We build transport vehicles for greenhouse growers in a small sheet-metal and welding shop. Growers need a stand-on electric tractor that pulls trains of harvest carts from the crop rows to the packing hall. It must follow the guide wire already laid in their concrete paths, without a driver, and a picker must be able to step on and drive it by hand. People walk, kneel and sometimes lie in those paths. The air is warm and humid, and floors are hosed down.

The carts stay as they are: a flat drawbar, 50 × 12 mm, 205 mm above the floor, with a 22 mm hole 25 mm from its rounded end. Charging is from a 230 to 240 V, 16 A CEE supply. We have no budget for moulds or press tools, only €3,000 for jigs.

| Need | Target or limit |
|---|---|
| Volume | 60 a year |
| Cost to make | €11,000 each |
| Length × width × height | 1,700 × 820 × 1,600 mm |
| Mass | 425 kg |
| Turning round alone, at walking pace | in a 3.0 m path |
| Driver; step height | 100 kg; 165 mm at most |
| Pull on one steering grip when boarding | 500 N |
| Towed load | 2,000 kg |
| Slope | 2% loaded, 6% empty |
| Rated pull of drive and coupling | 2,350 N |
| Speed | 3.6 km/h automatic; by hand 10.5 empty, 6 loaded |
| Supply and traction power | 24 V, 1.2 kW |
| Shift | 8 h, half of it hauling 2,000 kg on the level; recharged in 12 h |
| Heaviest item lifted by hand in service | 30 kg |
| Protection of people in automatic mode | ISO 3691-4 |

## Design

## What 2,000 kg asks of the floor

I take 1.5% rolling resistance. Without a driver, the train on a 2% slope needs (2,000 + 375) × 9.81 × 0.035 = 815 N. On the level it needs 350 N. Alone with a driver on 6%, the tractor needs 475 × 9.81 × 0.075 = 350 N. Grip is therefore the hard part, and it is worst with nobody on board.

## Three wheels, one of them doing the work

| Choice | Option | Result |
|---|---|---|
| Wheels | Steered front axle, driven rear axle | At 40° lock and an 800 mm wheelbase it sweeps 1.74 m radius: a 3.5 m path. Fails |
| | Two driven rear wheels, front castor | More grip under the battery, but two motors, gearboxes and inverters. Loses on cost |
| | **One driven, steered front wheel** | Turns about its rear axle; one drive unit |
| Battery | One 24 V lead tray | About 104 kg, against a 30 kg lift |
| | Lithium | Light, but dearer, and the tractor needs weight |
| | **Four 12 V, 90 Ah AGM blocks** | 26 kg each |
| Steering | Column linked to the wheel | The motor stands in the way, and lock cannot follow speed |
| | **By wire** | The automatic mode needs a steering motor anyway |

The front wheel is at y = 225 mm and the rear axle at 1,025. With 90° of lock the hoop sweeps a 1,350 mm radius. The blocks stand two by two on two tiers, because a single tier two blocks long would add 260 mm and pass 1,700.

## Drive and grip

A 5 N m motor (15.5 peak) drives a 250 mm wheel with a grooved rubber tyre through 20:1.

- Rated: 95 N m / 0.125 m = 760 N. A loaded 2% slope is 7% over that, so only short ramps suit it. The inverter cuts back as the winding warms. It needs a larger motor, rated at 6 N m: 6 × 19 / 0.125 = 912 N. With the 50 kg added below, the slope takes 2,425 × 9.81 × 0.035 = 833 N, so the carts' rolling drag must be measured before that motor is ordered. At the same diameter its iron is about 155 × 0.2 = 31 mm longer, so room must also be found for the brake, saddle and leads above it.
- Peak: 294 / 0.125 = 2,352 N, for starting.
- Full speed: 49 / 0.125 = 392 N, at 223 rpm or 10.5 km/h.

I estimate 1,610 N on the front wheel. On the slope the carts pull with 687 N, 205 mm up, which lifts off 687 × 205 / 800 = 176 N. At a friction of 0.6 that leaves 0.6 × 1,434 = 860 N at best. Two 25 mm plates of 10.4 kg inside the skirt are part of this; without them grip is about 730 N and the climb fails. On a hosed floor it fails even with them. The tyre is grooved rubber because smooth polyurethane holds less on wet concrete, but the wheel also needs as much more weight as tests there call for, up to the 50 kg that the mass limit leaves for it and the larger motor. With all of that over the wheel, the climb takes a wet friction of 833 / (1,434 + 490) = 0.43. The drive unit turns 4 mm from the plates in the skirt, so room for more must still be shown above the bulkhead.

## Turning the wheel

The drive unit hangs from a slewing ring under a 12 mm bulkhead. At full pull the ring sees 2,350 N × 0.33 m = 776 N m, or about 1.5 kN in the most loaded of its eight M8 screws. A 25 N m gearmotor at 50 rpm turns a 20:100 gear pair, giving 115 N m after losses, and 60°/s. Scrubbing on the spot with a driver aboard takes about 0.6 × 2,100 N × 0.025 m = 32 N m.

Lock is full up to 3.6 km/h and falls to 6° at 10.5 km/h, where cornering is 2.92² × tan 6° / 0.8 = 1.1 m/s². I estimate 0.2 g in the hardest swerve and tipping at 0.31 g, or 0.31 × 475 / 525 = 0.28 g with 50 kg more over the front wheel.

## A step 145 mm high that is also the chassis

Only the platform joins tower and rear frame, and the step limit leaves it little depth. An 8 mm pan, an 8 × 27 mm keel and two 6 × 38 mm sills have 14 times the pan's own stiffness. The driver gives 1,000 N × 800 / 4 = 200 N m, or 30 MPa. The sills run into the riser and wheel walls, so bending and twist bypass the pan's corners.

The rear wheels are solid, on pairs of 6205 bearings. At about 1,280 N a wheel, the 25 mm axle seat carries 38 MPa.

## A grip that people climb by

The handlebar is one 30 × 3 mm tube. With 500 N on a grip, 133 mm from its saddle, it carries 43 MPa. In the worst direction that pull acts 260 mm from the column's upper bearing: 130 N m, or at most 102 MPa in the hollow shaft. Lower down, a keyseat leaves 1.5 mm of wall, and up to 90 N m of twist give 90,000 / (2 × 282 × 1.5) = 106 MPa of shear. A hanger plate, bolted to brackets 158 mm below the cap, keeps that moment off the cap's screws. The printed head case carries none of it.

The driver boards from the side, though, and a level pull from the floor tips the tractor with 500 × 1.18 × 0.94 = 555 N m. Its weight holds it with about 3,680 × 0.152 = 560. That is no margin, so the track must grow; the width limit leaves 70 mm a side at the wheel guards.

## People in the path

A safety scanner dips 2.5° to see someone lying down. From 1 m/s it slows the tractor at 3 m and stops it at 2.2 m. With 850 N of grip and 350 N of rolling drag, a stop from 1 m/s takes about 1.2 m on the level, with 0.2 s for scanner, relay and brake to act. On a loaded 2% descent it takes 1.8 m, and to stop within 2.2 m there asks for 2,375 / (2 × 2.0) + 116 = 710 N of grip, too much to count on when wet. If markers had to slow the tractor there, a missed one would leave it at 1 m/s. So 0.3 m/s is the normal speed, and a marker raises it only for a measured level length, clear of doors and bends.

Behind the scanner's field a sprung steel hoop opens a limit switch at either end. It leaves 239 mm after it trips, enough only at 0.3 m/s.

These stops are dry ones. On the level a stop field of 1.5 m would ask for 2,375 / (2 × 1.3) − 350 = 563 N of grip; for hosed floors it is 2.2 m, enough with 2,375 / (2 × 2.0) − 350 = 244 N. The scanner's and the hoop's stops must be measured wet, also downhill with 2,000 kg. There the hoop's 239 mm, less 60 for 0.2 s of delay, ask for 2,425 × 0.3² / (2 × 0.179) + 119 = 729 N of grip from 0.3 m/s, 119 of them against the slope: again too much to count on when wet. From 0.15 m/s it is 2,425 × 0.15² / (2 × 0.209) + 119 = 250 N, so the normal speed must fall to that, and markers may raise it to 0.3 only on the level. The model below has neither the larger motor, nor any weight beyond the two plates, nor the wider track, nor baffles behind its vents, nor that lower speed yet; they and those measurements hold up its release.

## Sheet, bar and a little powder

Sixty a year and no moulds mean flat blanks, straight folds and welded corners. Even the front cover is facets.

| Pieces | Material | Process |
|---|---|---|
| Pan, keel, heel plate, riser, battery box floor | S235, 8 mm | laser, weld, powder coat |
| Bulkhead | S235, 12 mm | laser; ring seat bored after welding |
| Skirt, tower, battery box sides, guards | S235, 3 to 6 mm | laser, fold, weld, powder coat |
| Front cover | S235, 2 mm | same |
| Battery lid, tray | aluminium 5052, 2 mm | same |
| Tread | aluminium 5052, 4 mm | turret-punched ribs |
| Tiller shaft and tube, stub axles | S355 | turned |
| Hubs, hitch pin | C45 | turned |
| Steering gears | C45 | turned, hobbed |
| Handlebar | S235 tube | bent |
| Head case and lid, friction collar | PA12 | powder printed |
| Hoop | stainless 301, 0.8 mm | laser, rolled |

Bought: gearbox, motor, brake, slewing ring, wheels, batteries, controllers and scanner. The board that reads the guide wire's two coils is our own.

## Leads, assembly, service

Power runs along one side under the tread and signals along the other. The drive unit's leads leave on the steering axis and arch to an arm in the tower, so steering only twists them.

The chassis is welded first; its ring seat is bored only once the skirt is on. Then come rear wheels, nose sensors, slewing ring and gearbox, steering bridge, motor, tower cap with tiller, hoop, and batteries. The front cover opens on the drive and controllers. The lower batteries come out only after the upper pair and their deck.

## Check

| Target | Verdict |
|---|---|
| Volume, tooling | Met for moulds and press tools: there are none; the jigs are not costed, nor the hours for 60 a year counted: both are due before release |
| Cost | Not costed: every part must be priced before the first order; served by one drive unit, AGM blocks, folded sheet and a printed head |
| Size | Met: 1,538 × 740 × 1,430 mm |
| Mass | Met: 375 kg, up to 425 with the changes |
| Turning | Met: 2.7 m |
| Driver, step | Met: with a full pull, 36 MPa in the platform and 78 in the heel plate, of 235; 146.5 mm over the ribs |
| Grip load | Strength met: 106 MPa of shear at the column's keyseat, of about 200, and about 145 MPa in the hanger's brackets, of 235; tipping stays open until the track is wider |
| 2,000 kg on 2% | Missed until weight and motor change, then to be tested wet: about 5% of grip to spare at best, dry, and 7% over the drive's rated pull; a wet floor will fail it |
| 6% empty | Met: 350 N, up to 386 with the added weight, of 760 rated; at 10.5 km/h only 392 are left, so it may slow on the climb |
| 2,350 N | Missed by the drive: 2,352 N at peak torque only, 760 N continuous, 912 with the larger motor; the hitch pin carries about 40 MPa; on concrete the tyre slips at about 850, at starting too: is that pull enough for the buyer? |
| Speeds | Met by hand: loaded at 6 km/h needs 364 N of about 680. Without a driver met only on marked level lengths, at 3.6 km/h; missed elsewhere, at 1.1, or 0.5 with the lower normal speed: can the buyer work with that, or must the hoop reach further ahead? |
| 24 V, 1.2 kW | Met: two 12 V blocks in series on each tier; 760 N × 1.5 m/s / 0.95 = 1.2 kW, which the larger motor must keep to |
| Shift | To be tested: 350 N at 1 m/s for 4 h, at 60% efficiency, is 2.3 kWh, plus about 0.5 for the controls, of 3.5 usable if the blocks give their 90 Ah within 8 h, which their maker must confirm; driving alone in the other half adds about 0.4; four hours of hauling by hand at 6 km/h would overrun it; 2.6 × 0.6 / 0.607 = 2.6 h fit: will pickers haul by hand for longer? |
| Recharge | To be tested: 144 Ah at 20 A takes 7.2 h, which leaves 4.8 h for finishing; the CEE inlet gives about 3 A of its 16 |
| Lifting | Met: 26 kg |
| Carts' drawbar | Met: a 20 mm pin for the 22 mm hole, in a jaw 42 mm high centred at 205 mm, with 28 mm ahead of the pin for the 25 mm end |
| ISO 3691-4 | Missed until the normal speed falls to 0.15 m/s: on a loaded descent the hoop needs 729 N of grip at 0.3 m/s, too much when wet, and 250 at 0.15; then to be tested, wet and downhill too: the 2.2 m stop field needs 244 N on the level |
| Guide wire | To be tested: our board and its coils, 80 mm above the floor, must be matched to the current and frequency in the growers' wire |
| Humid air, hosing | Not shown: the guidance box is IP66 and the hoop's switches IP67, but the front cover's vents are open above motor and controllers, and the battery box's louvres beside poles and fuses; both need baffles, and the units a stated protection, then a hose test |

design.py (build123d, millimetres) builds the pieces and their assembly, and ends with product, the parts list, where each made piece names the folder of its shop programs. Its other words: bodies: what moves as one, the first standing still; joins: how the copies of a body hold; joints: a tree, each at 0 in the pose drawn; stops: copies that meet at the end of a range; couples: gears, screws, belts and cables; followers: pushed along until they touch; rolls: how it runs on the floor; springs: their two ends; cables: drawn only; order: each copy with the way it comes from, and how far; show: about six seconds of the product at work; along: threaded on before the wire is fixed; window: a spring in windows of both bodies; slings: cloth or cord fast to two bodies; bends: pressed aside as the other moves; carries: the load of its use; yearly: how many are made in a year; spec: the ratings, loads, sizes and flows of such a product; drives: what moves each axis; tools: tool points with their payload; unit: two parts of one bought reducer or screw. Part 1 of 6:

FILE: design.py
"""Stand-on greenhouse harvest tractor, wire-guided version. x is to its left, y runs from the nose to the hitch."""

import math

from build123d import *


X, Y, Z = Vector(1, 0, 0), Vector(0, 1, 0), Vector(0, 0, 1)
SIDES = (1, -1)  # left, right
ON_BASE = (Align.CENTER, Align.CENTER, Align.MIN)

# Stock
SKIN, SHEET, PLATE, WALL, FLOOR, SLAB = 2, 3, 4, 6, 8, 12
CLEAR = {3: 3.4, 4: 4.5, 5: 5.5, 6: 6.6, 8: 9, 10: 11, 12: 13.5}  # clearance holes
PITCH = {3: 0.5, 4: 0.7, 5: 0.8, 6: 1, 8: 1.25, 10: 1.5, 12: 1.75, 16: 2}
LEAD_IN, BEARING_PRESS = 0.5, 0.02  # N7 seats

# Tower
TOWER_X, TOWER_Y = 195, 410
NOSE_X, NOSE_Y = 130, 70  # half the front facet; where the corner facets end
SILL_Z, SKIRT_Z, CREASE_Z, CAP_Z = 100, 355, 611, 1020
FLANK_LEAN, BACK_LEAN = 0.135, 0.15  # slopes above the crease
SLOT_Z, SLOT_H, SLOT_X = 220, 26, 162  # the scanner's window
NOTCH_Z, NOTCH_X = 282, 25
CHIN_Z, CHIN_H, TOE_X, TOE_Y, TOE_Z = 88, 34, 96, -24, 56
SEAM_Y, SEAM_GAP, SEAM_NIB = 346, 0.5, 12  # between side panel and tower back, and on down the skirt; the root gap of a seam welded from inside
CAP_X, CAP_Y, CAP_LIP_Z = 56, 237, 988
DASH_Y, DASH_Z, DASH_BAND = 329, 932, 34
CAP_SCREW_Y, CAP_SCREW_DROP = (368, 432), 21
PANEL_SCREW_Y, PANEL_SCREW_Z = 215, 373
TAB_W, TAB_H, TAB_HOLE = 36, 34, PANEL_SCREW_Z - SKIRT_Z
STRIP_W, STRIP_H, BACK_STRIP_Z, PANEL_STRIP_Z = 36, 50, (500, 935), 580  # behind the seam
START_BUTTON_X, KEY_SWITCH_X, PANEL_HOLE = 70, -70, 22.3  # 22 mm panel controls
SWITCH_DOWN = 80  # down the dash from its upper edge
LUG_Y, LUG_Z, LUG_R = 394, 225, 16  # a lug with an upright bolt on either rear corner

# Front cover
COVER_Z, COVER_TOP_Z, COVER_RAKE = 359, 986, 20
COVER_TOP_X, COVER_TOP_Y = 60, 224
COVER_EDGE_Y = (170, 185, 327)  # its rear edge at foot, crease and top
COVER_TAB_X, LOCK_Z = 27, 1003
COVER_CORNER_R, COVER_TAB_R = 6, 15
VENT_L, VENT_W, VENT_PITCH, VENT_COUNT, VENT_DOWN = 48, 7, 23, 6, 50
KNUCKLE_D, KNUCKLE_L, KNUCKLE_GAP, KNUCKLE_BORE = 10, 16, 0.5, 5.3
HINGE_X, HINGE_Y, HINGE_Z = 95, -KNUCKLE_D / 2, 357
HINGE_PIN_D, HINGE_PIN_HEAD, HINGE_PIN_GROOVE = 5, 8, 4
HINGE_L = 3 * KNUCKLE_L + 2 * KNUCKLE_GAP
COVER_OPEN, HINGE_NOTCH, HINGE_TONGUE = 70, 6, 3
COVER_BUFFER_X, COVER_BUFFER_H = 26, 11  # hidden buffers, 12.7 when free, drawn as the locked cover squeezes them
LANYARD_X, LANYARD_Y, LANYARD_Z, LANYARD_D = -112, 128, 570, 3

# Standing platform
PAN_Z, SILL_TOP_Z, TREAD_Z = 103, 138, 141
WAIST_X, WAIST_Y = 160, 560
TREAD_MIDDLE_Y, TREAD_CORNER_R = 625, 20
BUFFER_X, BUFFER_Y, BUFFER_D, BUFFER_H = 85, (455, 795), 30, 30  # 40 kg press the tread 3 mm down onto the keel
RIB_L, RIB_W, RIB_H, RIB_PITCH = 26, 4, 1.5, 42.5
PRESENCE_AT, READER_AT, FLOOR_EARS = (40, 600), (45, 690), 24
READER_DUCT, READER_DUCT_D = (67, 745), 16
DUCT_Z, DUCT_X, BAY_DUCT_X, BAY_DUCT_Z = 126, 125, 152, 123  # cable ways
HEEL_DUCT, BAY_DUCT, SHELF_DUCT, LINER_T = (46, 26, 12), (30, 22, 6), (60, 64, 12), 1.5  # width, height, corner radius

# Battery bay and upright
BAY_X, BAY_Y, BAY_END_Y, BAY_Z = 175, 843, 1135, 70
WALL_X, LEDGE_Z, RISER_Z = 222, 350, 190
SILL_END_Y = BAY_Y - 1.2  # the sill's square end meets the riser with its inner edge and the wheel wall with its outer one
RAIL_Z, LID_Z = 305, 381
LID_CREASE_Z, LID_BROW, LID_END = 591, (883, 655), (1024, 678)
LID_X, LID_HINGE_X, LID_OPEN = 169, 100, 138
LID_HINGE, LID_HINGE_HOLES, LID_HINGE_T, LID_HINGE_Y = 50, 30, 6, BAY_Y - 6.5
TRAY_X, TRAY_Y, TRAY_Z = (-97, 155), (890, 1018), 742
MAT_T = 3
LOUVRE_AT, LOUVRE_L, LOUVRE_W, LOUVRE_PITCH = (957, 595), 46, 7, (75, 23)
KICK_Z = 147
LEDGE_X = (BAY_X + WALL_X - WALL) / 2
KICK_SCREWS = [(LEDGE_X, 332), (-LEDGE_X, 332), (0, 332), (-135, 172), (135, 172)]
REST_Y, REST_Z = 993, 940  # the face that carries the backrest, and its lower edge
SHOULDER_Z, CROWN_X, CROWN_Z = 1165, 80, 1265
UPRIGHT_BEND_Z, UPRIGHT_LEAN = 660, 0.11
REST_BOLTS = [(s * 100, z) for s in SIDES for z in (1075, 1185)]
BEACON_AT, AERIAL_AT, AERIAL_Z = (-32, 1034), (24, 1034), 1430
BEACON_R, BEACON_H, LENS_Z = 32, 108, (44, 92)
SHELF_Y, SHELF_Z = 1006, 673
SHELF_SCREWS = [(-120, 40), (120, 40)]  # across and up the leaning back
CHARGER_AT, CHARGER_SIZE, CHARGER_HOLES = (30, 260), (215, 230, 75), (170, 150)
INLET_AT, RADIO_AT = (-118, 215), (0, 450)
CHARGE_FUSE_AT, CHARGE_FUSE_SIZE, LEAD_OUT = (90, 100), (70, 40, 58), 48  # the charger's lead lies so far off the back
REAR_STOP_AT = (0, 520)
ISOLATOR_AT, PLUG_AT, SHELF_EARS = (-135, 1062), (50, 1075), 30
SHELF_SLOTS, EARTH_AT = [(-50, 1075), (132, 1075)], (-140, 135)
BLOCK, BLOCK_X, BLOCK_Y = (168, 260, 211), 85, 985  # four 12 V blocks of BCI group 24, two on each tier
POLE_AT, POLE_D, POLE_L, BOOT_D, BOOT_H, POLE_GAP = (54, 101), 17, 16, 32, 18, 22
STAND_Z, STAND_X, TIER_GAP, DECK_END_Y = 132, 168, 33, 1108  # cables run under the stand and up behind the blocks
DECK_LIP_X, DECK_LIP_H = 70, 25  # between the lid's hinge nuts
CLAMP_X, CLAMP_REACH, CLAMP_SCREW_X, CLAMP_SCREW_UP = 60, 60, 40, 26
GUIDE_L, GUIDE_H, BATTERY_PAD, POLE_FUSE_H, STRING_FUSE_L = 120, 19, (120, 80), 40, 60
DECK_Z = STAND_Z + BLOCK[2] + TIER_GAP + PLATE
BATTERY_Z = DECK_Z + BLOCK[2]
GUIDE_Z = (STAND_Z + 165, DECK_Z - PLATE - SLAB / 2, DECK_Z + 110)  # behind the lower tier, under the deck, behind the upper tier

# Backrest: height, half width, depth at the bolsters, depth in the middle
REST_ROWS = [(930, 118, 40, 30), (934, 138, 56, 42), (945, 160, 72, 52), (965, 181, 86, 57), (1000, 194, 95, 58), (1050, 196, 96, 58),
             (1120, 186, 88, 58), (1190, 171, 78, 58), (1245, 158, 68, 56), (1275, 147, 58, 50), (1289, 132, 46, 41), (1295, 112, 32, 29)]
PAD_X, PAD_Z, PAD_PITCH, PAD_H, PAD_DEPTH = 84, 1022, 82, 72, 56

# Rear wheels
AXLE_Y, TYRE_D, TYRE_W, TRACK = 1025, 350, 100, 576  # solid 14 x 4.5-8
RIM_D, RIM_LIP_D, WHEEL_PCD, WHEEL_PILOT = 203, 236, 100, 60
VALVE_R, VALVE_HOLE = 80, 14
GUARD_X, GUARD_R, GUARD_FLAT, GUARD_RIM = 340, 188, 82, 11
AXLE_D, SEAT_D, AXLE_THREAD = 32, 25, 16
HUB_X, HUB_L, HUB_D, HUB_FLANGE_D, HUB_FLANGE = 242, 63, 68, 124, 12
HUB_BEARING, HUB_GAP = (25, 52, 15), 20  # 6205
AXLE_Z = TYRE_D / 2
HUB_STACK = 2 * HUB_BEARING[2] + HUB_GAP

# Hitch for the carts' flat drawbar, 50 x 12 with a 22 mm hole 25 from its rounded end
HITCH_Z, HITCH_Y, JAW_GAP, EAR_X = 205, 1187, 42, 26
JAW_W, JAW_H, JAW_BOLTS = 140, 110, (104, 70)
HITCH_PIN_D, HITCH_PIN_L, HITCH_HEAD_D, HITCH_HEAD_H, CLIP_DROP = 20, 95, 36, 22, 8
JAW_Y = BAY_END_Y + 2 * SLAB
JAW_TOP_Z = HITCH_Z + JAW_GAP / 2 + SLAB
CLIP_DEPTH = JAW_GAP + 2 * SLAB + CLIP_DROP

# Bumper
BAND_T, BAND_Z, BAND_H, BAND_R, BAND_FRONT_Y, BAND_ANGLE = 0.8, 92, 100, 370, -325, 22
PIVOT_X, PIVOT_Y, PIVOT_Z = 278, 304, 129
HOUSING_X, HOUSING_L, HOUSING_Z, HOUSING_LIP_Z = 286, 108, 225, 196
HOUSING_SCREW_X, HOUSING_SCREW_Z, BASE_SCREW_Y = 218, 195, 26
SLEEVE_D, SLEEVE_L, SLEEVE_BORE = 25, 37.4, 16
PIVOT_D, PIVOT_L, PIVOT_PLAY, PIVOT_BORE = 14, 40, 0.2, 8.2
TONGUE_Z, TONGUE_W, PEG_W, PEG_L = 152, 20, 8, 9
ROLLER_X, ROLLER_D, CAM_ANGLE, CAM_HALF = 217, 8, 30, 13  # the switch opens at 1 mm, 1.6 degrees of swing
SPRING_X, SPRING_D, SPRING_WIRE, SPRING_L, SPRING_PRELOAD = 238, 16, 1.4, 36, 15  # 27 N, or 1.1 N m, hold the tongue in the middle
BUMPER_SWING, STOP_SCREW_L, STOP_TIP_R = 8, 20, 2.4
FORK_H, FORK_SLOT, FORK_SLOT_X, FORK_TAB_X, FORK_TAB_L = 40, 8, 208, 228, 20
BAND_STRAIGHT = 4
JAW_PLATE_REACH, CLAMP_BACK, CLAMP_W, CLAMP_PITCH = 30, 19, 22, 32
FORK_Y = (SPRING_L + PLATE) / 2

# Drive unit and steering
STEER_Y, WHEEL_D, WHEEL_W, DRIVE_PCD = 225, 250, 80, 80
RING_D, RING_BORE, BALL_CIRCLE, RING_H, RING_PILOT, RING_PLAY = 280, 160, 220, 30, 2, 0.16
OUTER_PCD, INNER_PCD, BULKHEAD_BORE = 256, 186, 226
MODULE, GEAR_TEETH, PINION_TEETH, BACKLASH = 2.5, 100, 20, 0.2
GEAR_HUB_D, GEAR_HUB_H, GEAR_W, GEAR_BORE, GEAR_SPIGOT = 212, 14, 20, 150, 4
PINION_W, PINION_HUB_D, PINION_HUB_H, PINION_BORE = 24, 38, 12, 19
SENSOR_PINION_W, SENSOR_HUB_D, SENSOR_SHAFT_D, SENSOR_FLAT = 12, 26, 10, 1
BRIDGE_EDGE, BRIDGE_CLEAR_R = [(178, 258), (178, 320), (99, 399)], 112
POST_D, POST_H, POSTS = 20, 40, [(s * x, y) for s in SIDES for x, y in ((160, 275), (62, 386))]
GEARMOTOR_PILOT, GEARMOTOR_PCD, ENCODER_PILOT, ENCODER_PCD = 50, 66, 36, 48
LAY_X, HELICAL_RATIO, BEVEL_RATIO = 70, 4, 5
OUTPUT_X, LEG_X, CASE_Z, OUTPUT_BEARING, OUTPUT_SEAL, WEB_T = 8, (46, 106), (258, 298), (30, 62, 17.25), (28.6, 42.3, 7), 14
GEARMOTOR_D, GEARMOTOR_L, ENCODER_D, ENCODER_L, TERMINAL_BOX = 80, 190, 58, 56, (84, 104, 560)
MOTOR_D, MOTOR_L, MOTOR_FLANGE, MOTOR_SHAFT_D, BRAKE_L, BRAKE_PCD = 140, 210, 10, 20, 57, 112
RELEASE_UP, RELEASE_R, RELEASE_L, RELEASE_SWING = 30, 69, 70, 12  # the brake's hand lever
STOP_X, STOP_R = 19, 158
WEIGHT_T, WEIGHT_Y, WEIGHT_Z, WEIGHT_SLANT, WEIGHT_R = 25, 75, 105, ((265, 205), (350, 300)), 10  # a traction weight inside either flank of the skirt
CORNER_DUCT, NOSE_DUCT, NOSE_DUCT_D = (42, 42, 15), (140, 112), 30
LOOM_X, LOOM_D, TIE_Z = 170, {1: 18, -1: 22}, (400, 470)  # a loom down each rear corner
MOTOR_CLIP_UP, SADDLE_X, SADDLE_FOOT_Y, SADDLE_WINDOW = 80, 57, 38, (60, 56)  # the leads leave the drive unit on its axis, so far over the brake
CABLE_ARM_Y, CABLE_ARM_Z, CABLE_ARM_W, CABLE_ARM_L, CABLE_ARM_REACH, ARCH_RISE = 262, 765, 30, 124, 52, 65  # and arch over to an arm on the left flank
BUNDLE = {"U": (5.4, 0.5), "V": (0, -5.4), "W": (-5.4, 0.5), "encoder": (2.5, 6.4), "brake": (-2.5, 6.4), "temperature": (-5.5, -5)}  # 18.8 across, in a clip of 18
BULKHEAD_Z = SKIRT_Z - SLAB
RING_Z = BULKHEAD_Z + RING_PILOT - RING_H
GEAR_Z = RING_Z + RING_H
MOTOR_Z = GEAR_Z + GEAR_HUB_H + GEAR_W
BRAKE_Z = MOTOR_Z + MOTOR_L
BRIDGE_Z = SKIRT_Z + POST_H
PINION_Z = MOTOR_Z - (GEAR_W + PINION_W) / 2
DRIVE_KEY_Z, BRAKE_KEY_Z = 338, BRAKE_Z + 16
MESH_X = MODULE * (GEAR_TEETH + PINION_TEETH) / 2 * math.cos(math.radians(45))
MESH_Y = STEER_Y + MESH_X
SCANNER_Z, SCANNER_Y, SCANNER_HOLES = 168, 32, 44
SCANNER_DIP = 2.5  # its beam is under 200 mm from 0.4 m ahead of the hoop, and meets the floor at 5 m
ANTENNA_Y, ANTENNA_Z, ANTENNA_D, ANTENNA_L, HOLDER_X, HOLDER_HOLES, COIL_X = 36, 80, 10, 196, 55, 36, 80
HOLDER_W, HOLDER_SCREW_DROP = 14, 15
BOX_Y, BOX_SIZE, BOX_EARS, BOX_LID_HOLES, BOX_LID_T, BOX_BOSS_H, GLAND_Z = 50, (125, 80, 50), 70, (112, 67), 5, 8, 38  # the guidance board's box

# Tiller
TILLER_Y, TILLER_LOCK = 285, 90
NECK_X, NECK_Y, NECK_Z, NECK_CREASE_Z = 32, (248, 318), 1024, 1112
HEAD_AT, HEAD_TILT, HEAD_D, HEAD_PCD = (0, 305, 1138), 22, 100, 84
BARREL_L, CASE_X, CASE_UP, CASE_DOWN, CASE_DEPTH, HEAD_WALL, HEAD_SKIN = 98, 62, 66, 122, 46, 4, 3
CASE_CROWN_R, CASE_CORNER_R = 220, 24
GRIP_X, GRIP_D, GRIP_OUT, GRIP_TOP = 124, 30, 120, 52
BAR_Y, BAR_RISE, BAR_R = -104, 12, 45  # the handlebar's middle, the slope of its arms, its bends
BAR_WALL, BAR_HOLE, GRIP_SCREW_HOLE, CHEEK_X, CHEEK_W, FOOT_D, HEAD_BORE = 3, 10, 3.2, 30, 60, 94.6, 44
BAR_GROMMET_PROUD = 0.6  # its lip stands on the inside of the bend
DISPLAY_AT, STOP_BUTTON_AT, HORN_BUTTON_AT = (0, -34), (0, 28), (-42, 22)  # on the lid
DISPLAY_SOCKETS = {"inverter": (12, -2), "horn": (-12, -2), "throttle": (0, 14)}
HEAD_LID_SCREWS = [(s * x, y) for s in SIDES for x, y in ((45, 48), (50, -62))]
TILLER_BEARING, TUBE_D, TUBE_L, TUBE_PROUD, TUBE_RECESS = (25, 47, 12), 57, 105, 2, 20  # 6005
SHAFT_COLLAR_D, SHAFT_BORE, SHAFT_TAIL = 30, 14, 77
SHAFT_PLAY, SHAFT_RELIEF_D, SPACER_BORE = 0.02, 24.4, 26  # the inner rings slide on
CIRCLIP_GROOVE_D, CIRCLIP_GROOVE_W = 23.9, 1.3  # DIN 471
HANGER_GAP, HANGER_X, HANGER_TOP_X, HANGER_WINDOW, STAY_X = 34, 130, 120, (76, 100, 54, 90), 36  # the window's middle, width and height
BRACKET_Z, BRACKET_H, BRACKET_LEG, BRACKET_HOLE = 862, 32, 62, 46
ARM_T, ARM_HUB_D, ARM_REACH, SENSOR_HOLES = 20, 50, 28, 56
TETHER_T, TETHER_W, TETHER_X, TETHER_Y, SENSOR_SOCKET_Y = 0.2, 16, 22, 29, 24
COLLAR_D, COLLAR_H, COLLAR_LUG, COLLAR_SCREW_Y, COLLAR_SLIT = 37, 16, 11, -22, 2
TUBE_Z = CAP_Z + TUBE_PROUD - TUBE_L
ARM_Z, STAY_Z = TUBE_Z - 5 - ARM_T, TUBE_Z + 39
COLLAR_Z = ARM_Z - 2 - COLLAR_H / 2
HANGER_Z, SENSOR_Z = BRACKET_Z - 20, COLLAR_Z - 20
UPPER_SEAT_Z = CAP_Z + TUBE_PROUD - TUBE_RECESS - TILLER_BEARING[2]
SPACER_L = UPPER_SEAT_Z - TUBE_Z - TILLER_BEARING[2]

# Controller plate, across and up the tower back
MOUNT_X, MOUNT_UP = 140, (12, 290)
MOUNT_SCREWS = [(s * x, v) for s in SIDES for x, v in ((100, 24), (130, 278))]
EAR_L, EAR_T, STUD_H, SOCKET_D, SOCKET_H = 12, 4, 12, 10, 8
UNITS = {  # middle; width, length, height; the way its ears point; its power studs; its sockets
    "Main fuse": ((-102, 48), (76, 30, 50), X, {"in": (-117, 48), "out": (-87, 48)}, {}),
    "Contactor": ((-32, 60), (52, 80, 50), Y, {"in": (-45, 48), "out": (-19, 48)}, {"coil": (-32, 78)}),
    "Inverter": ((70, 90), (130, 150, 50), Y, {"B+": (22, 48), "B-": (60, 48), "U": (34, 100), "V": (60, 100), "W": (86, 100)},
                 {"CAN": (16, 142), "enable": (38, 142), "head": (60, 142), "brake feed": (82, 142), "horn": (124, 142), "presence": (124, 120), "encoder": (106, 100), "brake": (122, 100),
                  "temperature": (122, 80)}),
    "Control fuse": ((-102, 100), (70, 22, 24), X, {}, {"in": (-88, 100), "out": (-116, 100)}),
    "Steering fuse": ((-102, 76), (70, 22, 24), X, {}, {"in": (-88, 76), "out": (-116, 76)}),
    "Steering controller": ((-70, 160), (130, 66, 36), X, {}, {"angle": (-114, 140), "supply": (-97, 140), "return": (-80, 140), "motor": (-62, 140), "marker": (-44, 140), "CAN": (-26, 140),
                                                             "motor encoder": (-72, 159), "12 V": (-26, 159),
                                                             "radio": (-102, 178), "enable": (-72, 178), "tiller": (-46, 178), "guidance": (-26, 178)}),
    "Safety relay": ((-70, 235), (120, 50, 42), X, {}, {"right bumper": (-110, 220), "coil": (-90, 220), "steering": (-72, 220), "left bumper": (-52, 220), "inverter": (-32, 220),
                                                      "stop": (-64, 235), "rear stop": (-46, 235), "brake": (-29, 235),
                                                      "scanner": (-110, 250), "key": (-86, 250), "start": (-58, 250), "converter": (-32, 250)}),
    "Horn": ((70, 208), (94, 66, 34), X, {}, {"in": (96, 186)}),
    "Converter": ((70, 268), (100, 36, 28), X, {}, {"in": (42, 268), "0 V": (98, 268), "out": (70, 268)})}
BOARD_SIZE, BOARD_HOLES, BOARD_T, STANDOFF_H = (96, 62), (86, 52), 1.6, 10
BOARD_PLUGS = {"left coil": (38, 15), "right coil": (-38, 15), "controller": (38, -13)}

# Standard parts
CAP_HEAD = {3: 5.5, 4: 7, 5: 8.5, 6: 10, 8: 13, 10: 16}  # ISO 4762
BUTTON_HEAD = {3: (5.7, 1.65), 4: (7.6, 2.2), 5: (9.5, 2.75), 6: (10.5, 3.3), 8: (14, 4.4)}  # ISO 7380
HEX_HEAD = {8: (13, 5.3), 10: (16, 6.4), 12: (18, 7.5)}  # ISO 4017
WELD_NUT = {5: (9, 4, 7), 6: (10, 5, 8), 8: (14, 6.5, 10.5)}  # DIN 929: flats, height, hole in the sheet
LOCK_NUT = {4: (7, 3.2, 5), 5: (8, 4.7, 6.2), 6: (10, 5.2, 7), 8: (13, 6.8, 9.2), 16: (24, 14.8, 19.6)}  # ISO 10511
WASHER = {6: (6.4, 12, 1.6), 8: (8.4, 16, 1.6), 16: (17, 40, 6)}  # ISO 7089, DIN 7349
WIDE_WASHER = (8.4, 24, 2)  # ISO 7093
DISC_COUNT, DISC_SQUEEZE = 5, 0.25  # DIN 2093 B, each pressed in so far: 280 N
KEY_W, KEY_L, KEY_SEAT, KEYWAY = 6, 20, 3.5, 2.8  # DIN 6885
ARM_KEY, ARM_KEY_SEAT, ARM_KEYWAY = (8, 7), 4, 3.3  # DIN 6885
CLIP_WIRE, CLIP_L = 4, 78  # DIN 11024
LOCK_D, LOCK_FLAT, LOCK_L, LOCK_PLUG, LOCK_CAM = 19, 16, 16, 13, 35
BUTTON_D, BUTTON_TRAVEL, HORN_BUTTON_D, HORN_TRAVEL = 22, 5, 16, 2
SWITCH_NOSE, SWITCH_BACK, SWITCH_TRAVEL = 15, 5, 6.5  # two nuts set it, 2.5 each way
SHAFT_SEAL_D = 30  # shaft diameter
SHAFT_SEAL_OD = 47  # outer diameter, of the housing's bore
SHAFT_SEAL_W = 7  # width
SHAFT_SEAL_DUST = 1  # dust lips: 0 for type A, 1 for type AS
DISC_SPRING_OD = 12.5  # outside
DISC_SPRING_ID = 6.2  # inside
DISC_SPRING_T = 0.5  # thickness
DISC_SPRING_L0 = 0.85  # height, unloaded
DISC_SPRING_H0 = 0.35  # height of the cone, travel to flat
P_CLIP_D, P_CLIP_W, P_CLIP_T, P_CLIP_BEND, P_CLIP_GAP = 18, 15, 1, 1.5, 0.2  # the bundle; the band's width, thickness and bend; the gap between its legs
P_CLIP_HOLE, P_CLIP_HX, P_CLIP_END = 6.4, 17, 24.5  # from the bundle's axis to the screw and to the legs' end
P_CLIP_LINER, P_CLIP_RUN, P_CLIP_ARC, P_CLIP_WIDE = 1.8, 7.85, 296, 17.4  # the rubber: thickness, straight length, arc and width
P_CLIP_RISE = P_CLIP_D / 2 + P_CLIP_LINER + P_CLIP_T


# ---------------------------------------------------------------- features

def spot(at, way=Z, x=None):
    """The place at a point whose z axis points that way."""
    return Location(Plane(origin=Vector(at), x_dir=x, z_dir=Vector(way)))


def circle_of(pcd, count, start=0):
    return [(pcd / 2 * math.cos(a), pcd / 2 * math.sin(a)) for k in range(count) for a in [math.radians(start + 360 * k / count)]]


def corners(length, width):
    return [(i * length / 2, j * width / 2) for i in SIDES for j in SIDES]


def both_sides(half):
    """A symmetric outline from its left half."""
    return [*half, *((-p[0], *p[1:]) for p in reversed(half))]


def handed(points, side):
    return [(side * p[0], *p[1:]) for p in points]


def boss(at, way, d, length, mode=Mode.ADD):
    with Locations(spot(at, way)):
        Cylinder(d / 2, length, align=ON_BASE, mode=mode)


def drill(at, way, d, depth):
    boss(at, way, d, depth, Mode.SUBTRACT)


def pierce(places, d, depth):
    """Holes that go in at each place, against its z axis."""
    with Locations(*places):
        Cylinder(d / 2, depth, align=(Align.CENTER, Align.CENTER, Align.MAX), mode=Mode.SUBTRACT)


def block(xs, ys, zs, mode=Mode.ADD):
    with Locations(tuple(sum(span) / 2 for span in (xs, ys, zs))):
        Box(*(abs(b - a) for a, b in (xs, ys, zs)), mode=mode)


def hexagon(flats, z, height, mode=Mode.ADD):
    extrude(Face(Wire.make_polygon([(x, y, z) for x, y in circle_of(flats / math.cos(math.pi / 6), 6)])), height, mode=mode)


def turned(profile, mode=Mode.ADD, axis=Axis.Z):
    """Revolves a half section of (radius, height) corners; a third number breaks that corner by so much."""
    points = []
    for before, here, after in zip(profile[-1:] + profile[:-1], profile, profile[1:] + profile[:1]):
        corner = Vector(here[:2])
        points += [corner + (Vector(p[:2]) - corner).normalized() * here[2] for p in (before, after)] if len(here) > 2 else [corner]
    plane = Plane(origin=axis.position, z_dir=axis.direction)
    revolve(Face(Wire.make_polygon([plane.from_local_coords((p.X, 0, p.Y)) for p in points])), axis, mode=mode)


def folded(thick, outward, *outlines, radius=None, gap=0.2, relief=0):  # seams are welded shut and ground flush, but drawn open
    """Sheet metal from its panels' outlines on the outer mould line; the first panel faces outward.
    Each further panel is a flange on the first earlier one that shares an edge; other shared edges are seams.
    relief: how far a bend stops short where it meets another."""
    radius = radius or thick
    panels = [[Vector(p) for p in outline] for outline in outlines]
    edges = lambda panel: list(zip(panel, panel[1:] + panel[:1]))
    normal = lambda panel: sum((a.cross(b) for a, b in edges(panel)), Vector()).normalized()

    def shared(one, other):
        for i, (a, b) in enumerate(edges(one)):
            way = (b - a).normalized()
            for j, (c, d) in enumerate(edges(other)):
                low, high = sorted(((c - a).dot(way), (d - a).dot(way)))
                if all((p - a).cross(way).length < 0.01 for p in (c, d)) and min(high, (b - a).length) - max(low, 0) > 1:
                    return i, j, (d - c).dot(way) > 0

    if normal(panels[0]).dot(Vector(outward)) < 0:
        panels[0].reverse()
    setback, bends = [[0] * len(panel) for panel in panels], []
    for k in range(1, len(panels)):
        neighbours = [n for n in range(k) if shared(panels[n], panels[k])]
        if shared(panels[neighbours[0]], panels[k])[2]:
            panels[k].reverse()
        for n in neighbours:
            i, j, _ = shared(panels[n], panels[k])
            up, turned_up = normal(panels[n]), normal(panels[k])
            a, b = edges(panels[n])[i]
            convex, angle = up.cross(turned_up).dot(b - a) > 0, up.get_angle(turned_up)
            slope = math.tan(math.radians(angle) / 2)
            setback[n][i] = setback[k][j] = (radius + thick * convex) * slope if n == neighbours[0] else thick * convex * slope + gap
            if n == neighbours[0]:
                bends.append((n, i, k, j, up, up.cross(turned_up).normalized(), angle, convex))
    flats, solids = [], []
    for panel, back in zip(panels, setback):
        up = normal(panel)
        inward = [up.cross((b - a).normalized()) for a, b in edges(panel)]
        cosines = [inward[i - 1].dot(inward[i]) for i in range(len(panel))]
        flats.append([p + (inward[i - 1] * (back[i - 1] - back[i] * c) + inward[i] * (back[i] - back[i - 1] * c)) / (1 - c * c) for i, (p, c) in enumerate(zip(panel, cosines))])
        solids.append(Solid.extrude(Face(Wire.make_polygon(flats[-1])), up * -thick))
    for n, i, k, j, up, way, angle, convex in bends:
        start = flats[n][i]
        ends = sorted((p - start).dot(way) for p in (*edges(flats[n])[i], *edges(flats[k])[j]))
        met = [p for other in bends if other[:2] != (n, i) for p in edges(panels[other[2]])[other[3]]]
        short = [relief * any((p - q).length < 0.01 for q in met) for p in sorted(edges(panels[k])[j], key=way.dot)]
        a, b = start + way * (ends[1] + short[0]), start + way * (ends[2] - short[1])
        section = Face(Wire.make_polygon([a, b, b - up * thick, a - up * thick]))
        solids.append(Solid.revolve(section, angle, Axis(a + up * (-radius - thick if convex else radius), way)))
    return solids[0].fuse(*solids[1:], tol=1e-5).clean()


def folded_strip(thick, outward, path, across, radius=None):
    """A strip folded along a path of points, reaching across from it."""
    ends = [(Vector(p), Vector(p) + Vector(across)) for p in path]
    return folded(thick, outward, *([a, b, d, c] for (a, b), (c, d) in zip(ends, ends[1:])), radius=radius)


def gear_outline(teeth):
    """Involute spur teeth, 20 degrees, the first one on the x axis."""
    pitch_r, pressure = MODULE * teeth / 2, math.radians(20)
    base_r, root_r, tip_r = pitch_r * math.cos(pressure), pitch_r - 1.25 * MODULE, pitch_r + MODULE
    involute = lambda r: math.tan(a := math.acos(min(base_r / r, 1))) - a
    half = lambda r: (math.pi * MODULE / 2 - BACKLASH) / (2 * pitch_r) + involute(pitch_r) - involute(r)
    polar = lambda r, a: (r * math.cos(a), r * math.sin(a))
    radii = [root_r + (tip_r - root_r) * k / 6 for k in range(7)]
    outline = []
    for k in range(teeth):
        middle, step = 2 * math.pi * k / teeth, 2 * math.pi / teeth
        outline += [Edge.make_spline([Vector(polar(r, middle - half(r))) for r in radii]),
                    Edge.make_three_point_arc(polar(tip_r, middle - half(tip_r)), polar(tip_r, middle), polar(tip_r, middle + half(tip_r))),
                    Edge.make_spline([Vector(polar(r, middle + half(r))) for r in reversed(radii)]),
                    Edge.make_three_point_arc(polar(root_r, middle + half(root_r)), polar(root_r, middle + step / 2), polar(root_r, middle + step - half(root_r)))]
    return Face(Wire(outline))


# ---------------------------------------------------------------- the body's faces
# Panels of the body share one origin: the floor under the middle of the nose.

def flank(y, z, out=0):
    """A point on the tower's left flank, or so far outside it."""
    return (TOWER_X + out * math.hypot(1, FLANK_LEAN) - FLANK_LEAN * max(z - CREASE_Z, 0), y, z)


def tower_back_y(z, out=0):
    return TOWER_Y + out * math.hypot(1, BACK_LEAN) + BACK_LEAN * (z - CREASE_Z)


def dash_z(y):
    return CAP_Z + (DASH_Z - CAP_Z) * (y - DASH_Y) / (tower_back_y(DASH_Z, SHEET) - DASH_Y)


def upright_back_y(z, out=0):
    """The inner face of the upright's leaning back, or so far behind it."""
    return BAY_END_Y + out * math.hypot(1, UPRIGHT_LEAN) - UPRIGHT_LEAN * (z - UPRIGHT_BEND_Z)


def lid_z(y):
    return LID_BROW[1] + (LID_END[1] - LID_BROW[1]) * (y - LID_BROW[0]) / (LID_END[0] - LID_BROW[0])


def on(plane, u, v, w=0, flip=False):
    """A place on a plane, square to it."""
    return plane.location * Location((u, v, w), (180 * flip, 0, 0))


TOWER_BACK = Plane((0, TOWER_Y, CREASE_Z), X, (0, -1, BACK_LEAN))  # the outer face, looking into the tower
MOUNT = TOWER_BACK.offset(SHEET + FLOOR)
DASH = Plane((0, DASH_Y, CAP_Z), -X, (0, CAP_Z - dash_z(DASH_Y + 1), 1))
UPRIGHT = Plane((0, BAY_END_Y, UPRIGHT_BEND_Z), X, (0, -1, -UPRIGHT_LEAN))  # the inner face, looking forward
COVER_FACE = Plane((0, 0, HINGE_Z), X, (0, HINGE_Z - CREASE_Z, COVER_RAKE))
BONNET = Plane((0, COVER_TOP_Y, COVER_TOP_Z), X, (0, CREASE_Z - COVER_TOP_Z, COVER_TOP_Y - COVER_RAKE))
LID_TOP = Plane((0, *LID_BROW), X, (0, LID_BROW[1] - LID_END[1], LID_END[0] - LID_BROW[0]))
HEAD = Plane(HEAD_AT, -X, (0, math.cos(math.radians(HEAD_TILT)), math.sin(math.radians(HEAD_TILT))))
NOSE_SHELF = Plane((0, 0, SCANNER_Z), X, Z.rotate(Axis.X, SCANNER_DIP))
PAN_TOP_Z = PAN_Z + FLOOR


def guard_path(inset=0):
    """The wheel guard's outer face from front to rear, or so far inside it."""
    r, flat = GUARD_R - inset, GUARD_FLAT - inset * math.tan(math.pi / 8)
    return [(AXLE_Y + s * y, z) for s in (-1, 1) for y, z in ((r, SILL_Z), (r, AXLE_Z + flat), (flat, AXLE_Z + r))[::-s]]


# ---------------------------------------------------------------- tower

def cap_screws(out=SHEET):
    return [spot(handed([flank(y, dash_z(y) - CAP_SCREW_DROP)], s)[0], (s, 0, FLANK_LEAN)) * Location((0, 0, out)) for s in SIDES for y in CAP_SCREW_Y]


def panel_screws():
    return [spot((s * TOWER_X, PANEL_SCREW_Y, PANEL_SCREW_Z), X * s) for s in SIDES]


def base_screws(out=PLATE):
    return [spot((s * (TOWER_X + out), PIVOT_Y + k * BASE_SCREW_Y, HOUSING_SCREW_Z), X * s) for s in SIDES for k in SIDES]


def hinge_edge(plane, thick, carried, edge_z, way):
    """Along a hinged edge: a tongue behind each knuckle that it carries, and a notch for each of the others."""
    edge, axis = ((z - plane.origin.Z) / plane.y_dir.Z for z in (edge_z, HINGE_Z))
    for x, k in ((s * HINGE_X + k * (KNUCKLE_L + KNUCKLE_GAP), k) for s in SIDES for k in (-1, 0, 1)):
        half, reach, mode = (KNUCKLE_L / 2 - 0.5, HINGE_TONGUE, Mode.ADD) if k in carried else (KNUCKLE_L / 2 + 1, -HINGE_NOTCH, Mode.SUBTRACT)
        outline = both_sides([(half, edge), (half, axis + way * reach)])
        extrude(Face(Wire.make_polygon([plane.from_local_coords((x + u, v)) for u, v in outline])), thick, dir=-plane.z_dir, mode=mode)


def walls(plan, low, high):
    """Upright panels along the left half of a plan and its mirror image, from the middle outward."""
    left = [[(*a, low), (*b, low), (*b, high), (*a, high)] for a, b in zip(plan, plan[1:])]
    return [both_sides([left[0][0], left[0][3]]), *(handed(panel, s) for panel in left for s in SIDES)]


SLOT_END = Vector(SLOT_X, NOSE_Y * (SLOT_X - NOSE_X) / (TOWER_X - NOSE_X))


def make_skirt():
    """The scanner's window wraps round the nose; the brow closes it above."""
    inward = Vector(-NOSE_Y, TOWER_X - NOSE_X).normalized() * 2 * PLATE
    with BuildPart() as skirt:
        add(folded(PLATE, -Y, *walls([(NOSE_X, 0), (TOWER_X, NOSE_Y), (TOWER_X, SEAM_Y - SEAM_GAP)], SILL_Z, SKIRT_Z)))
        with BuildSketch(Plane.XY.offset(SLOT_Z)):
            Polygon(*both_sides([(NOSE_X, -3 * PLATE), tuple(SLOT_END - inward)[:2], tuple(SLOT_END + inward)[:2]]), align=None)
        extrude(amount=SKIRT_Z - SLOT_Z, mode=Mode.SUBTRACT)
        pierce(base_screws(0), WELD_NUT[8][2], PLATE)
        pierce([spot((s * TOWER_X, PIVOT_Y, TONGUE_Z), X * s) for s in SIDES], 12.5, PLATE)  # bumper switches
    return skirt.part


def make_corner_plate():
    """Carries the skirt on from the tower's seam to the heel plate; a nib at either end sets the seam's root gap."""
    with BuildPart() as plate:
        with BuildSketch(Plane.YZ):
            Polygon((SEAM_Y - SEAM_GAP, SILL_Z), (TOWER_Y, SILL_Z), (TOWER_Y, SKIRT_Z), (SEAM_Y - SEAM_GAP, SKIRT_Z), align=None)
            with Locations((SEAM_Y, (SILL_Z + SKIRT_Z) / 2)):
                Rectangle(SEAM_GAP, SKIRT_Z - SILL_Z - 2 * SEAM_NIB, align=(Align.MAX, Align.CENTER), mode=Mode.SUBTRACT)
        extrude(amount=PLATE / 2, both=True)
    return plate.part


def make_corner_lug():
    with BuildPart() as lug:
        with BuildSketch():
            Circle(LUG_R)
            Rectangle(LUG_R, 2 * LUG_R, align=(Align.MAX, Align.CENTER))
            Circle(CLEAR[8] / 2, mode=Mode.SUBTRACT)
        extrude(amount=-WALL)
    return lug.part


def make_brow():  # folded apart from the skirt, welded in and ground flush
    with BuildPart() as brow:
        add(folded(PLATE, -Y, *walls([(NOSE_X, 0), (SLOT_END.X, SLOT_END.Y)], SLOT_Z + SLOT_H, SKIRT_Z)))
        with BuildSketch(Plane.XZ) as notch:
            Polygon(*both_sides([(NOTCH_X, SLOT_Z + SLOT_H), (NOTCH_X - 6, NOTCH_Z)]), align=None)
            fillet(notch.vertices().group_by(Axis.Y)[-1], 8)
        extrude(amount=-PLATE, mode=Mode.SUBTRACT)
        hinge_edge(Plane.XZ, PLATE, SIDES, SKIRT_Z, 1)
    return brow.part


def make_chin():
    slope = NOSE_Y / (TOWER_X - NOSE_X)
    corner = NOSE_X + PLATE * math.tan(math.atan(slope) / 2)
    top, reach = CHIN_Z + CHIN_H, TOWER_X - NOSE_X - 2
    cheek = [(corner, -PLATE, CHIN_Z), (corner + reach, reach * slope - PLATE, CHIN_Z), (corner + reach, reach * slope - PLATE, top), (corner, -PLATE, top)]
    with BuildPart() as chin:
        add(folded(PLATE, -Y, both_sides([cheek[0], cheek[3]]), cheek, handed(cheek, -1), both_sides([(corner - 8, -PLATE, CHIN_Z), (TOE_X, TOE_Y, TOE_Z)])))
    return chin.part


def make_heel_plate():
    with BuildPart() as plate:
        with BuildSketch(Plane.XZ.offset(-TOWER_Y)):
            Polygon(*both_sides([(TOWER_X - PLATE, SILL_Z), (TOWER_X - PLATE, SKIRT_Z)]), align=None)
            with Locations(*[(s * DUCT_X, DUCT_Z) for s in SIDES]):  # cable ways
                RectangleRounded(*HEEL_DUCT, mode=Mode.SUBTRACT)
        extrude(amount=FLOOR)
    return plate.part


def inside_skirt(back):
    """The left half of the plan inside the skirt, from the nose to y = back, with its corners cut off the bends."""
    along = Vector(TOWER_X - NOSE_X, NOSE_Y).normalized()
    front = Vector(NOSE_X - PLATE * math.tan(math.acos(along.X) / 2), PLATE)
    side = front + along * ((TOWER_X - PLATE - front.X) / along.X)
    points = [front - X * 3, front + along * 3] + ([side - along * 3, side + Y * 3, Vector(side.X, back)] if back > side.Y else [front + along * ((back - PLATE) / along.Y)])
    return [(p.X, p.Y) for p in points]


def make_bulkhead():
    back = TOWER_Y - FLOOR
    with BuildPart() as plate:
        with BuildSketch(Plane.XY.offset(BULKHEAD_Z)):
            Polygon(*both_sides(inside_skirt(back)), align=None)
            with Locations(*[(s * (TOWER_X - PLATE), back) for s in SIDES]):  # cable ways
                RectangleRounded(2 * CORNER_DUCT[0], 2 * CORNER_DUCT[1], CORNER_DUCT[2], mode=Mode.SUBTRACT)
            with Locations(*both_sides([NOSE_DUCT])):
                Circle(NOSE_DUCT_D / 2, mode=Mode.SUBTRACT)
            with Locations(*POSTS):
                Circle(4, mode=Mode.SUBTRACT)
            with Locations(*both_sides([(BOX_EARS, BOX_Y)])):
                Circle(2.5, mode=Mode.SUBTRACT)
            with Locations((0, STEER_Y)):
                Circle(BULKHEAD_BORE / 2, mode=Mode.SUBTRACT)
                with PolarLocations(OUTER_PCD / 2, 8, 22.5):
                    Circle(4, mode=Mode.SUBTRACT)
        extrude(amount=SLAB)
        drill((0, STEER_Y, BULKHEAD_Z), Z, RING_D + RING_PLAY, RING_PILOT)  # pilot for the slewing ring
    return plate.part


def make_steering_stop():
    with BuildPart() as stop:
        with BuildSketch():
            Polygon((0, 0), (-24, 0), (-14, -44), (0, -44), align=None)
        extrude(amount=SLAB / 2, both=True)
    return stop.part


def make_traction_weight():
    """Loads the drive wheel. It is stitch-welded under the bulkhead, clear of the bridge screw; its slant leaves room for the bumper's nuts and switch."""
    knee, tail = WEIGHT_SLANT
    with BuildPart() as weight:
        with BuildSketch(Plane.YZ) as outline:
            Polygon((WEIGHT_Y, WEIGHT_Z), (knee[0], WEIGHT_Z), knee, tail, (tail[0], BULKHEAD_Z), (WEIGHT_Y, BULKHEAD_Z), align=None)
            fillet(outline.vertices().filter_by_position(Axis.Y, WEIGHT_Z, tail[1]), WEIGHT_R)
        extrude(amount=WEIGHT_T / 2, both=True)
    return weight.part


def make_nose_shelf():
    """Welded in nose down, so that the scanner sees a person who lies on the path."""
    with BuildPart() as shelf:
        with BuildSketch():
            Polygon(*both_sides([(x, y / NOSE_SHELF.y_dir.Y) for x, y in inside_skirt(2 * SCANNER_Y + 6)]), align=None)
            with Locations(*[(s * SCANNER_HOLES / 2, SCANNER_Y) for s in SIDES]):
                Circle(CLEAR[4] / 2, mode=Mode.SUBTRACT)
            with Locations(*[(s * HOLDER_X, ANTENNA_Y + k * HOLDER_HOLES / 2) for s in SIDES for k in SIDES]):
                Circle(2.5, mode=Mode.SUBTRACT)
        extrude(amount=-WALL)
    return shelf.part


def make_tower_back():
    top = DASH_Z - 6
    lower = [flank(SEAM_Y, SKIRT_Z), flank(TOWER_Y, SKIRT_Z), flank(TOWER_Y, CREASE_Z), flank(SEAM_Y, CREASE_Z)]
    upper = [lower[3], lower[2], flank(tower_back_y(top), top), flank(SEAM_Y, dash_z(SEAM_Y) - 9)]
    with BuildPart() as back:
        add(folded(SHEET, Y, both_sides(lower[1:3]), both_sides(upper[1:3]), *(handed(p, s) for p in (lower, upper) for s in SIDES), gap=0.8))
        pierce(cap_screws(0), WELD_NUT[6][2], SHEET)
        pierce([on(TOWER_BACK, u, v, flip=True) for u, v in MOUNT_SCREWS], CLEAR[6], SHEET)
    return back.part


def make_side_panel(side=1):
    front = [y + 2 for y in COVER_EDGE_Y]
    rear = SEAM_Y - 1
    lower = [flank(front[0], SKIRT_Z + 1), flank(rear, SKIRT_Z + 1), flank(rear, CREASE_Z), flank(front[1], CREASE_Z)]
    upper = [lower[3], lower[2], flank(rear, COVER_TOP_Z), flank(front[2], COVER_TOP_Z)]
    with BuildPart() as panel:
        add(folded(SHEET, X, lower, upper))
        pierce(panel_screws()[:1], CLEAR[6], SHEET)
        if side < 0:
            mirror(about=Plane.YZ, mode=Mode.REPLACE)
    return panel.part


def make_left_panel():
    return make_side_panel(1)


def make_right_panel():
    return make_side_panel(-1)


def make_tab():
    with BuildPart() as tab:
        with BuildSketch() as outline:
            Rectangle(TAB_W, TAB_H, align=(Align.CENTER, Align.MIN))
            fillet(outline.vertices().group_by(Axis.Y)[-1], 6)
            with Locations((0, TAB_HOLE)):
                Circle(3, mode=Mode.SUBTRACT)
        extrude(amount=-WALL)
    return tab.part


def make_seam_strip():
    """Two on the tower back keep a side panel from going in; one on the panel keeps it from coming out."""
    with BuildPart() as strip:
        with BuildSketch():
            RectangleRounded(STRIP_W, STRIP_H, 6)
        extrude(amount=-SHEET)
    return strip.part

def make_tower_cap():
    nose, brow = Vector(CAP_X, CAP_Y, CAP_Z), Vector(flank(DASH_Y, CAP_Z, SHEET))
    chin = Vector(flank(0, CAP_LIP_Z, SHEET))
    chin.Y = CAP_Y + (chin.X - CAP_X) * (DASH_Y - CAP_Y) / (brow.X - CAP_X)
    nose, brow, chin, nose_low = tuple(nose), tuple(brow), tuple(chin), (CAP_X, CAP_Y, CAP_LIP_Z)
    tail, tail_low = (flank(tower_back_y(DASH_Z, SHEET), z, SHEET) for z in (DASH_Z, DASH_Z - DASH_BAND))
    corner, lip = [nose, brow, chin, nose_low], [brow, tail, tail_low, chin]
    with BuildPart() as cap:
        add(folded(SHEET, Z, both_sides([nose, brow]), both_sides([brow, tail]), both_sides([nose, nose_low]), corner, handed(corner, -1),
                   lip, handed(lip, -1), both_sides([tail, tail_low]), relief=SHEET))
        block((-12, 12), (CAP_Y - 1, CAP_Y + 11), (CAP_LIP_Z, CAP_Z), Mode.SUBTRACT)  # the lock passes here
        pierce([spot((0, TILLER_Y, CAP_Z))], TUBE_D + 0.2, SHEET)
        pierce(cap_screws(), CLEAR[6], SHEET)
        pierce([on(DASH, -x, -SWITCH_DOWN) for x in (START_BUTTON_X, KEY_SWITCH_X)], PANEL_HOLE, SHEET)
    return cap.part


def make_front_cover():
    corner_y = NOSE_Y + COVER_RAKE
    top_x = flank(0, COVER_TOP_Z)[0]
    top_corner = flank(COVER_TOP_Y + (top_x - COVER_TOP_X) * NOSE_Y / (TOWER_X - NOSE_X), COVER_TOP_Z)
    foot_y = COVER_RAKE * (COVER_Z - HINGE_Z) / (CREASE_Z - HINGE_Z)
    foot, crease, top = (NOSE_X, foot_y, COVER_Z), (NOSE_X, COVER_RAKE, CREASE_Z), (COVER_TOP_X, COVER_TOP_Y, COVER_TOP_Z)
    foot_corner, crease_corner = flank(NOSE_Y + foot_y, COVER_Z), flank(corner_y, CREASE_Z)
    edge = [flank(y, z) for y, z in zip(COVER_EDGE_Y, (COVER_Z, CREASE_Z, COVER_TOP_Z))]
    facets = [[foot, foot_corner, crease_corner, crease], [crease, crease_corner, top_corner, top],
              [foot_corner, edge[0], edge[1], crease_corner], [crease_corner, edge[1], edge[2], top_corner]]
    with BuildPart() as cover:
        add(folded(SKIN, -Y, both_sides([crease, top]), both_sides([foot, crease]), both_sides([top, (COVER_TAB_X, COVER_TOP_Y, CAP_Z)]),
                   *(handed(facet, s) for facet in facets for s in SIDES), relief=SKIN))
        for corner, radius in ((edge[2], COVER_CORNER_R), ((COVER_TAB_X, COVER_TOP_Y, CAP_Z), COVER_TAB_R)):
            across = cover.edges().filter_by(lambda e: abs(e.length - SKIN) < 0.01)
            fillet([across.sort_by_distance(p)[0] for p in both_sides([corner])], radius)
        hinge_edge(COVER_FACE, SKIN, [0], COVER_Z, -1)
        with BuildSketch(BONNET):
            with Locations(*[(0, -VENT_DOWN - k * VENT_PITCH) for k in range(VENT_COUNT)]):
                SlotOverall(VENT_L, VENT_W)
        extrude(amount=-SKIN, mode=Mode.SUBTRACT)
        with BuildSketch(Plane.XZ.offset(-COVER_TOP_Y)):  # cut-out for a 19 mm cam lock
            with Locations((0, LOCK_Z)):
                Circle(9.6)
                Rectangle(20, 16.2, mode=Mode.INTERSECT)
        extrude(amount=-SKIN, mode=Mode.SUBTRACT)
    return cover.part


def make_hinge_knuckle():
    with BuildPart() as knuckle:
        turned([(KNUCKLE_BORE / 2, 0), (KNUCKLE_D / 2, 0, LEAD_IN), (KNUCKLE_D / 2, KNUCKLE_L, LEAD_IN), (KNUCKLE_BORE / 2, KNUCKLE_L)])
    return knuckle.part


# ---------------------------------------------------------------- platform

def waist(inset=0, start=TOWER_Y, end=BAY_Y):
    """The left edge of the platform in plan, or so far inside it."""
    flare = math.atan((WALL_X - WALL - WAIST_X) / (SILL_END_Y - WAIST_Y))
    x, y = WAIST_X - inset, WAIST_Y + inset * math.tan(flare / 2)
    return [(x, start), (x, y), (x + (end - y) * math.tan(flare), end)]


BUFFERS = [(s * BUFFER_X, y) for s in SIDES for y in BUFFER_Y]


def make_floor_pan():
    with BuildPart() as pan:
        with BuildSketch(Plane.XY.offset(PAN_Z)):
            Polygon(*both_sides(waist(WALL)), align=None)
            with Locations(*BUFFERS):
                Circle(CLEAR[8] / 2, mode=Mode.SUBTRACT)
            with Locations(*[(x, y + k * FLOOR_EARS) for x, y in (PRESENCE_AT, READER_AT) for k in SIDES]):
                Circle(2.5, mode=Mode.SUBTRACT)
            with Locations(READER_DUCT):
                Circle(READER_DUCT_D / 2, mode=Mode.SUBTRACT)
        extrude(amount=FLOOR)
    return pan.part


def make_sill():
    """Carries the platform's bending and twist into the rear frame. Its end is welded through to the riser from both sides,
    ground flush outside, and then fillet-welded to the wheel wall's front edge."""
    with BuildPart() as sill:
        add(folded_strip(WALL, X, [(x, y, (SILL_Z - SILL_TOP_Z) / 2) for x, y in waist(end=SILL_END_Y)], Z * (SILL_TOP_Z - SILL_Z), radius=8))
    return sill.part


def make_keel():
    with BuildPart() as keel:
        with BuildSketch(Plane.YZ):
            Polygon((TOWER_Y, PAN_TOP_Z), (BAY_Y, PAN_TOP_Z), (BAY_Y, SILL_TOP_Z), (TOWER_Y, SILL_TOP_Z), align=None)
        extrude(amount=FLOOR / 2, both=True)
    return keel.part


def tread_edge():
    return waist(start=TOWER_Y + 3, end=BAY_Y - 5)


def tread_ribs():
    """Middle and direction of each raised rib: neighbours lie crosswise."""
    (x0, y0), (_, y1), (x2, y2) = tread_edge()
    grid = [(i * RIB_PITCH, TREAD_MIDDLE_Y + j * RIB_PITCH, 45 if (i + j) % 2 else 135) for j in range(-4, 5) for i in range(-4, 5)]
    return [(x, y, angle) for x, y, angle in grid if abs(x) + 22 < max(x0, x0 + (x2 - x0) * (y - 12 - y1) / (y2 - y1)) and (x, y) not in BUFFERS]


def make_tread_plate():
    def bump(z):
        with BuildSketch(Plane.XY.offset(z)) as foot:
            SlotOverall(RIB_L + 2 * RIB_H, RIB_W + 2 * RIB_H)
        return Solid.extrude_taper(foot.sketch.face(), Z * RIB_H, 45)

    with BuildPart() as tread:
        with BuildSketch(Plane.XY.offset(TREAD_Z)) as outline:
            Polygon(*both_sides(tread_edge()), align=None)
            fillet(outline.vertices().group_by(Axis.Y)[-1], TREAD_CORNER_R)
            with Locations(*BUFFERS):
                Circle(CLEAR[8] / 2, mode=Mode.SUBTRACT)
        extrude(amount=PLATE)
        ribs = [Location((x, y, 0), angle) for x, y, angle in tread_ribs()]
        top, under = bump(TREAD_Z + PLATE), bump(TREAD_Z)
        with Locations(*ribs):
            add(top)
            add(under, mode=Mode.SUBTRACT)
    return tread.part


# ---------------------------------------------------------------- battery bay and upright

def kick_screws(y=BAY_Y - SHEET):
    return [spot((x, y, z), -Y) for x, z in KICK_SCREWS]


def lid_hinge_screws(up, y=BAY_Y):
    return [spot((s * LID_HINGE_X + k * LID_HINGE_HOLES / 2, y, LID_Z + up * LID_HINGE_HOLES / 2), -Y) for s in SIDES for k in SIDES]


def make_riser():
    with BuildPart() as riser:
        with BuildSketch(Plane.XZ.offset(-BAY_Y)):
            Polygon(*both_sides([(BAY_X, BAY_Z), (WALL_X - WALL, SILL_Z), (WALL_X - WALL, RISER_Z)]), align=None)
            with Locations(*[(s * BAY_DUCT_X, BAY_DUCT_Z) for s in SIDES]):  # cable ways
                RectangleRounded(*BAY_DUCT, mode=Mode.SUBTRACT)
        extrude(amount=-FLOOR)
        pierce(kick_screws(BAY_Y)[3:], 8, FLOOR)
    return riser.part


def make_bay_floor():
    with BuildPart() as floor:
        with BuildSketch():
            Rectangle(2 * (BAY_X - PLATE), BAY_END_Y - BAY_Y - FLOOR, align=(Align.CENTER, Align.MAX))
            with Locations((0, (BAY_Y + FLOOR - BAY_END_Y) / 2)), GridLocations(240, 180, 2, 2):
                Circle(8, mode=Mode.SUBTRACT)  # drains
        extrude(amount=FLOOR)
    return floor.part


def make_battery_guide():
    """Stands out from the bay's back: it keeps the blocks off the cables behind them, or carries the deck."""
    with BuildPart() as guide:
        with BuildSketch():
            Trapezoid(GUIDE_L, GUIDE_H, 60, align=(Align.CENTER, Align.MIN))
        extrude(amount=SLAB / 2, both=True)
    return guide.part


def tier_tail(top):
    """The middle of a tier's plate reaches on to the bay's back; the cables pass beside it."""
    with BuildSketch(Plane.XY.offset(top)) as tail:
        Polygon(*both_sides([(GUIDE_L / 2, DECK_END_Y), (GUIDE_L / 2, BAY_END_Y - 1)]), align=None)
        fillet(tail.vertices().group_by(Axis.Y)[-1], 6)
    extrude(tail.sketch, -PLATE)


def make_battery_stand():
    """Carries the lower tier over the cables, and lifts out to lay them."""
    front = BAY_Y + FLOOR + 1
    with BuildPart() as stand:
        add(folded_strip(PLATE, X, both_sides([(STAND_X, front, BAY_Z + FLOOR), (STAND_X, front, STAND_Z)]), Y * (DECK_END_Y - front)))
        tier_tail(STAND_Z)
    return stand.part


def make_battery_deck():
    """Carries the upper tier, and comes out with the hinge rail. Its lip keeps both blocks from sliding forward."""
    front = BAY_Y + FLOOR
    root = front + 3 * PLATE
    with BuildPart() as deck:
        with BuildSketch(Plane.XY.offset(DECK_Z)):
            Polygon(*both_sides([(STAND_X, front), (STAND_X, DECK_END_Y)]), align=None)
            Polygon(*both_sides([(DECK_LIP_X + PLATE, BAY_Y), (DECK_LIP_X + PLATE, root)]), align=None, mode=Mode.SUBTRACT)  # bend reliefs
        extrude(amount=-PLATE)
        add(folded_strip(PLATE, -Z, [(-DECK_LIP_X, *p) for p in ((root, DECK_Z - PLATE), (front, DECK_Z - PLATE), (front, DECK_Z + DECK_LIP_H))], X * 2 * DECK_LIP_X))
        tier_tail(DECK_Z)
    return deck.part


def make_pole_shield():
    """Insulates the deck's underside, 12 mm over the lower tier's boots; the pad passes its window."""
    front = BLOCK_Y - BLOCK[1] / 2
    with BuildPart() as shield:
        with BuildSketch(Plane.XY.offset(DECK_Z - PLATE)) as outline:
            Polygon(*both_sides([(STAND_X, front), (STAND_X, DECK_END_Y)]), align=None)
            fillet(outline.vertices(), 5)
            with Locations((0, BLOCK_Y)):
                RectangleRounded(BATTERY_PAD[0] + 10, BATTERY_PAD[1] + 10, 5, mode=Mode.SUBTRACT)
        extrude(amount=-MAT_T)
    return shield.part


SIDE_DROP = 3  # the box side's edge lies just under the lid's
SIDE_END = (LID_END[0] + SIDE_DROP, LID_END[1] - SIDE_DROP)


def make_box_side():
    with BuildPart() as side:
        with BuildSketch(Plane.YZ):
            Polygon((BAY_Y + FLOOR, BAY_Z), (BAY_END_Y, BAY_Z), (BAY_END_Y, LEDGE_Z), (SIDE_END[0], LEDGE_Z), SIDE_END,
                    (LID_BROW[0], LID_BROW[1] - SIDE_DROP), (BAY_Y, LID_CREASE_Z - SIDE_DROP), (BAY_Y, LID_Z + 1), (BAY_Y + FLOOR, LID_Z + 1), align=None)
            with Locations(LOUVRE_AT), GridLocations(*LOUVRE_PITCH, 2, 3):
                SlotOverall(LOUVRE_L, LOUVRE_W, mode=Mode.SUBTRACT)
        extrude(amount=PLATE / 2, both=True)
    return side.part
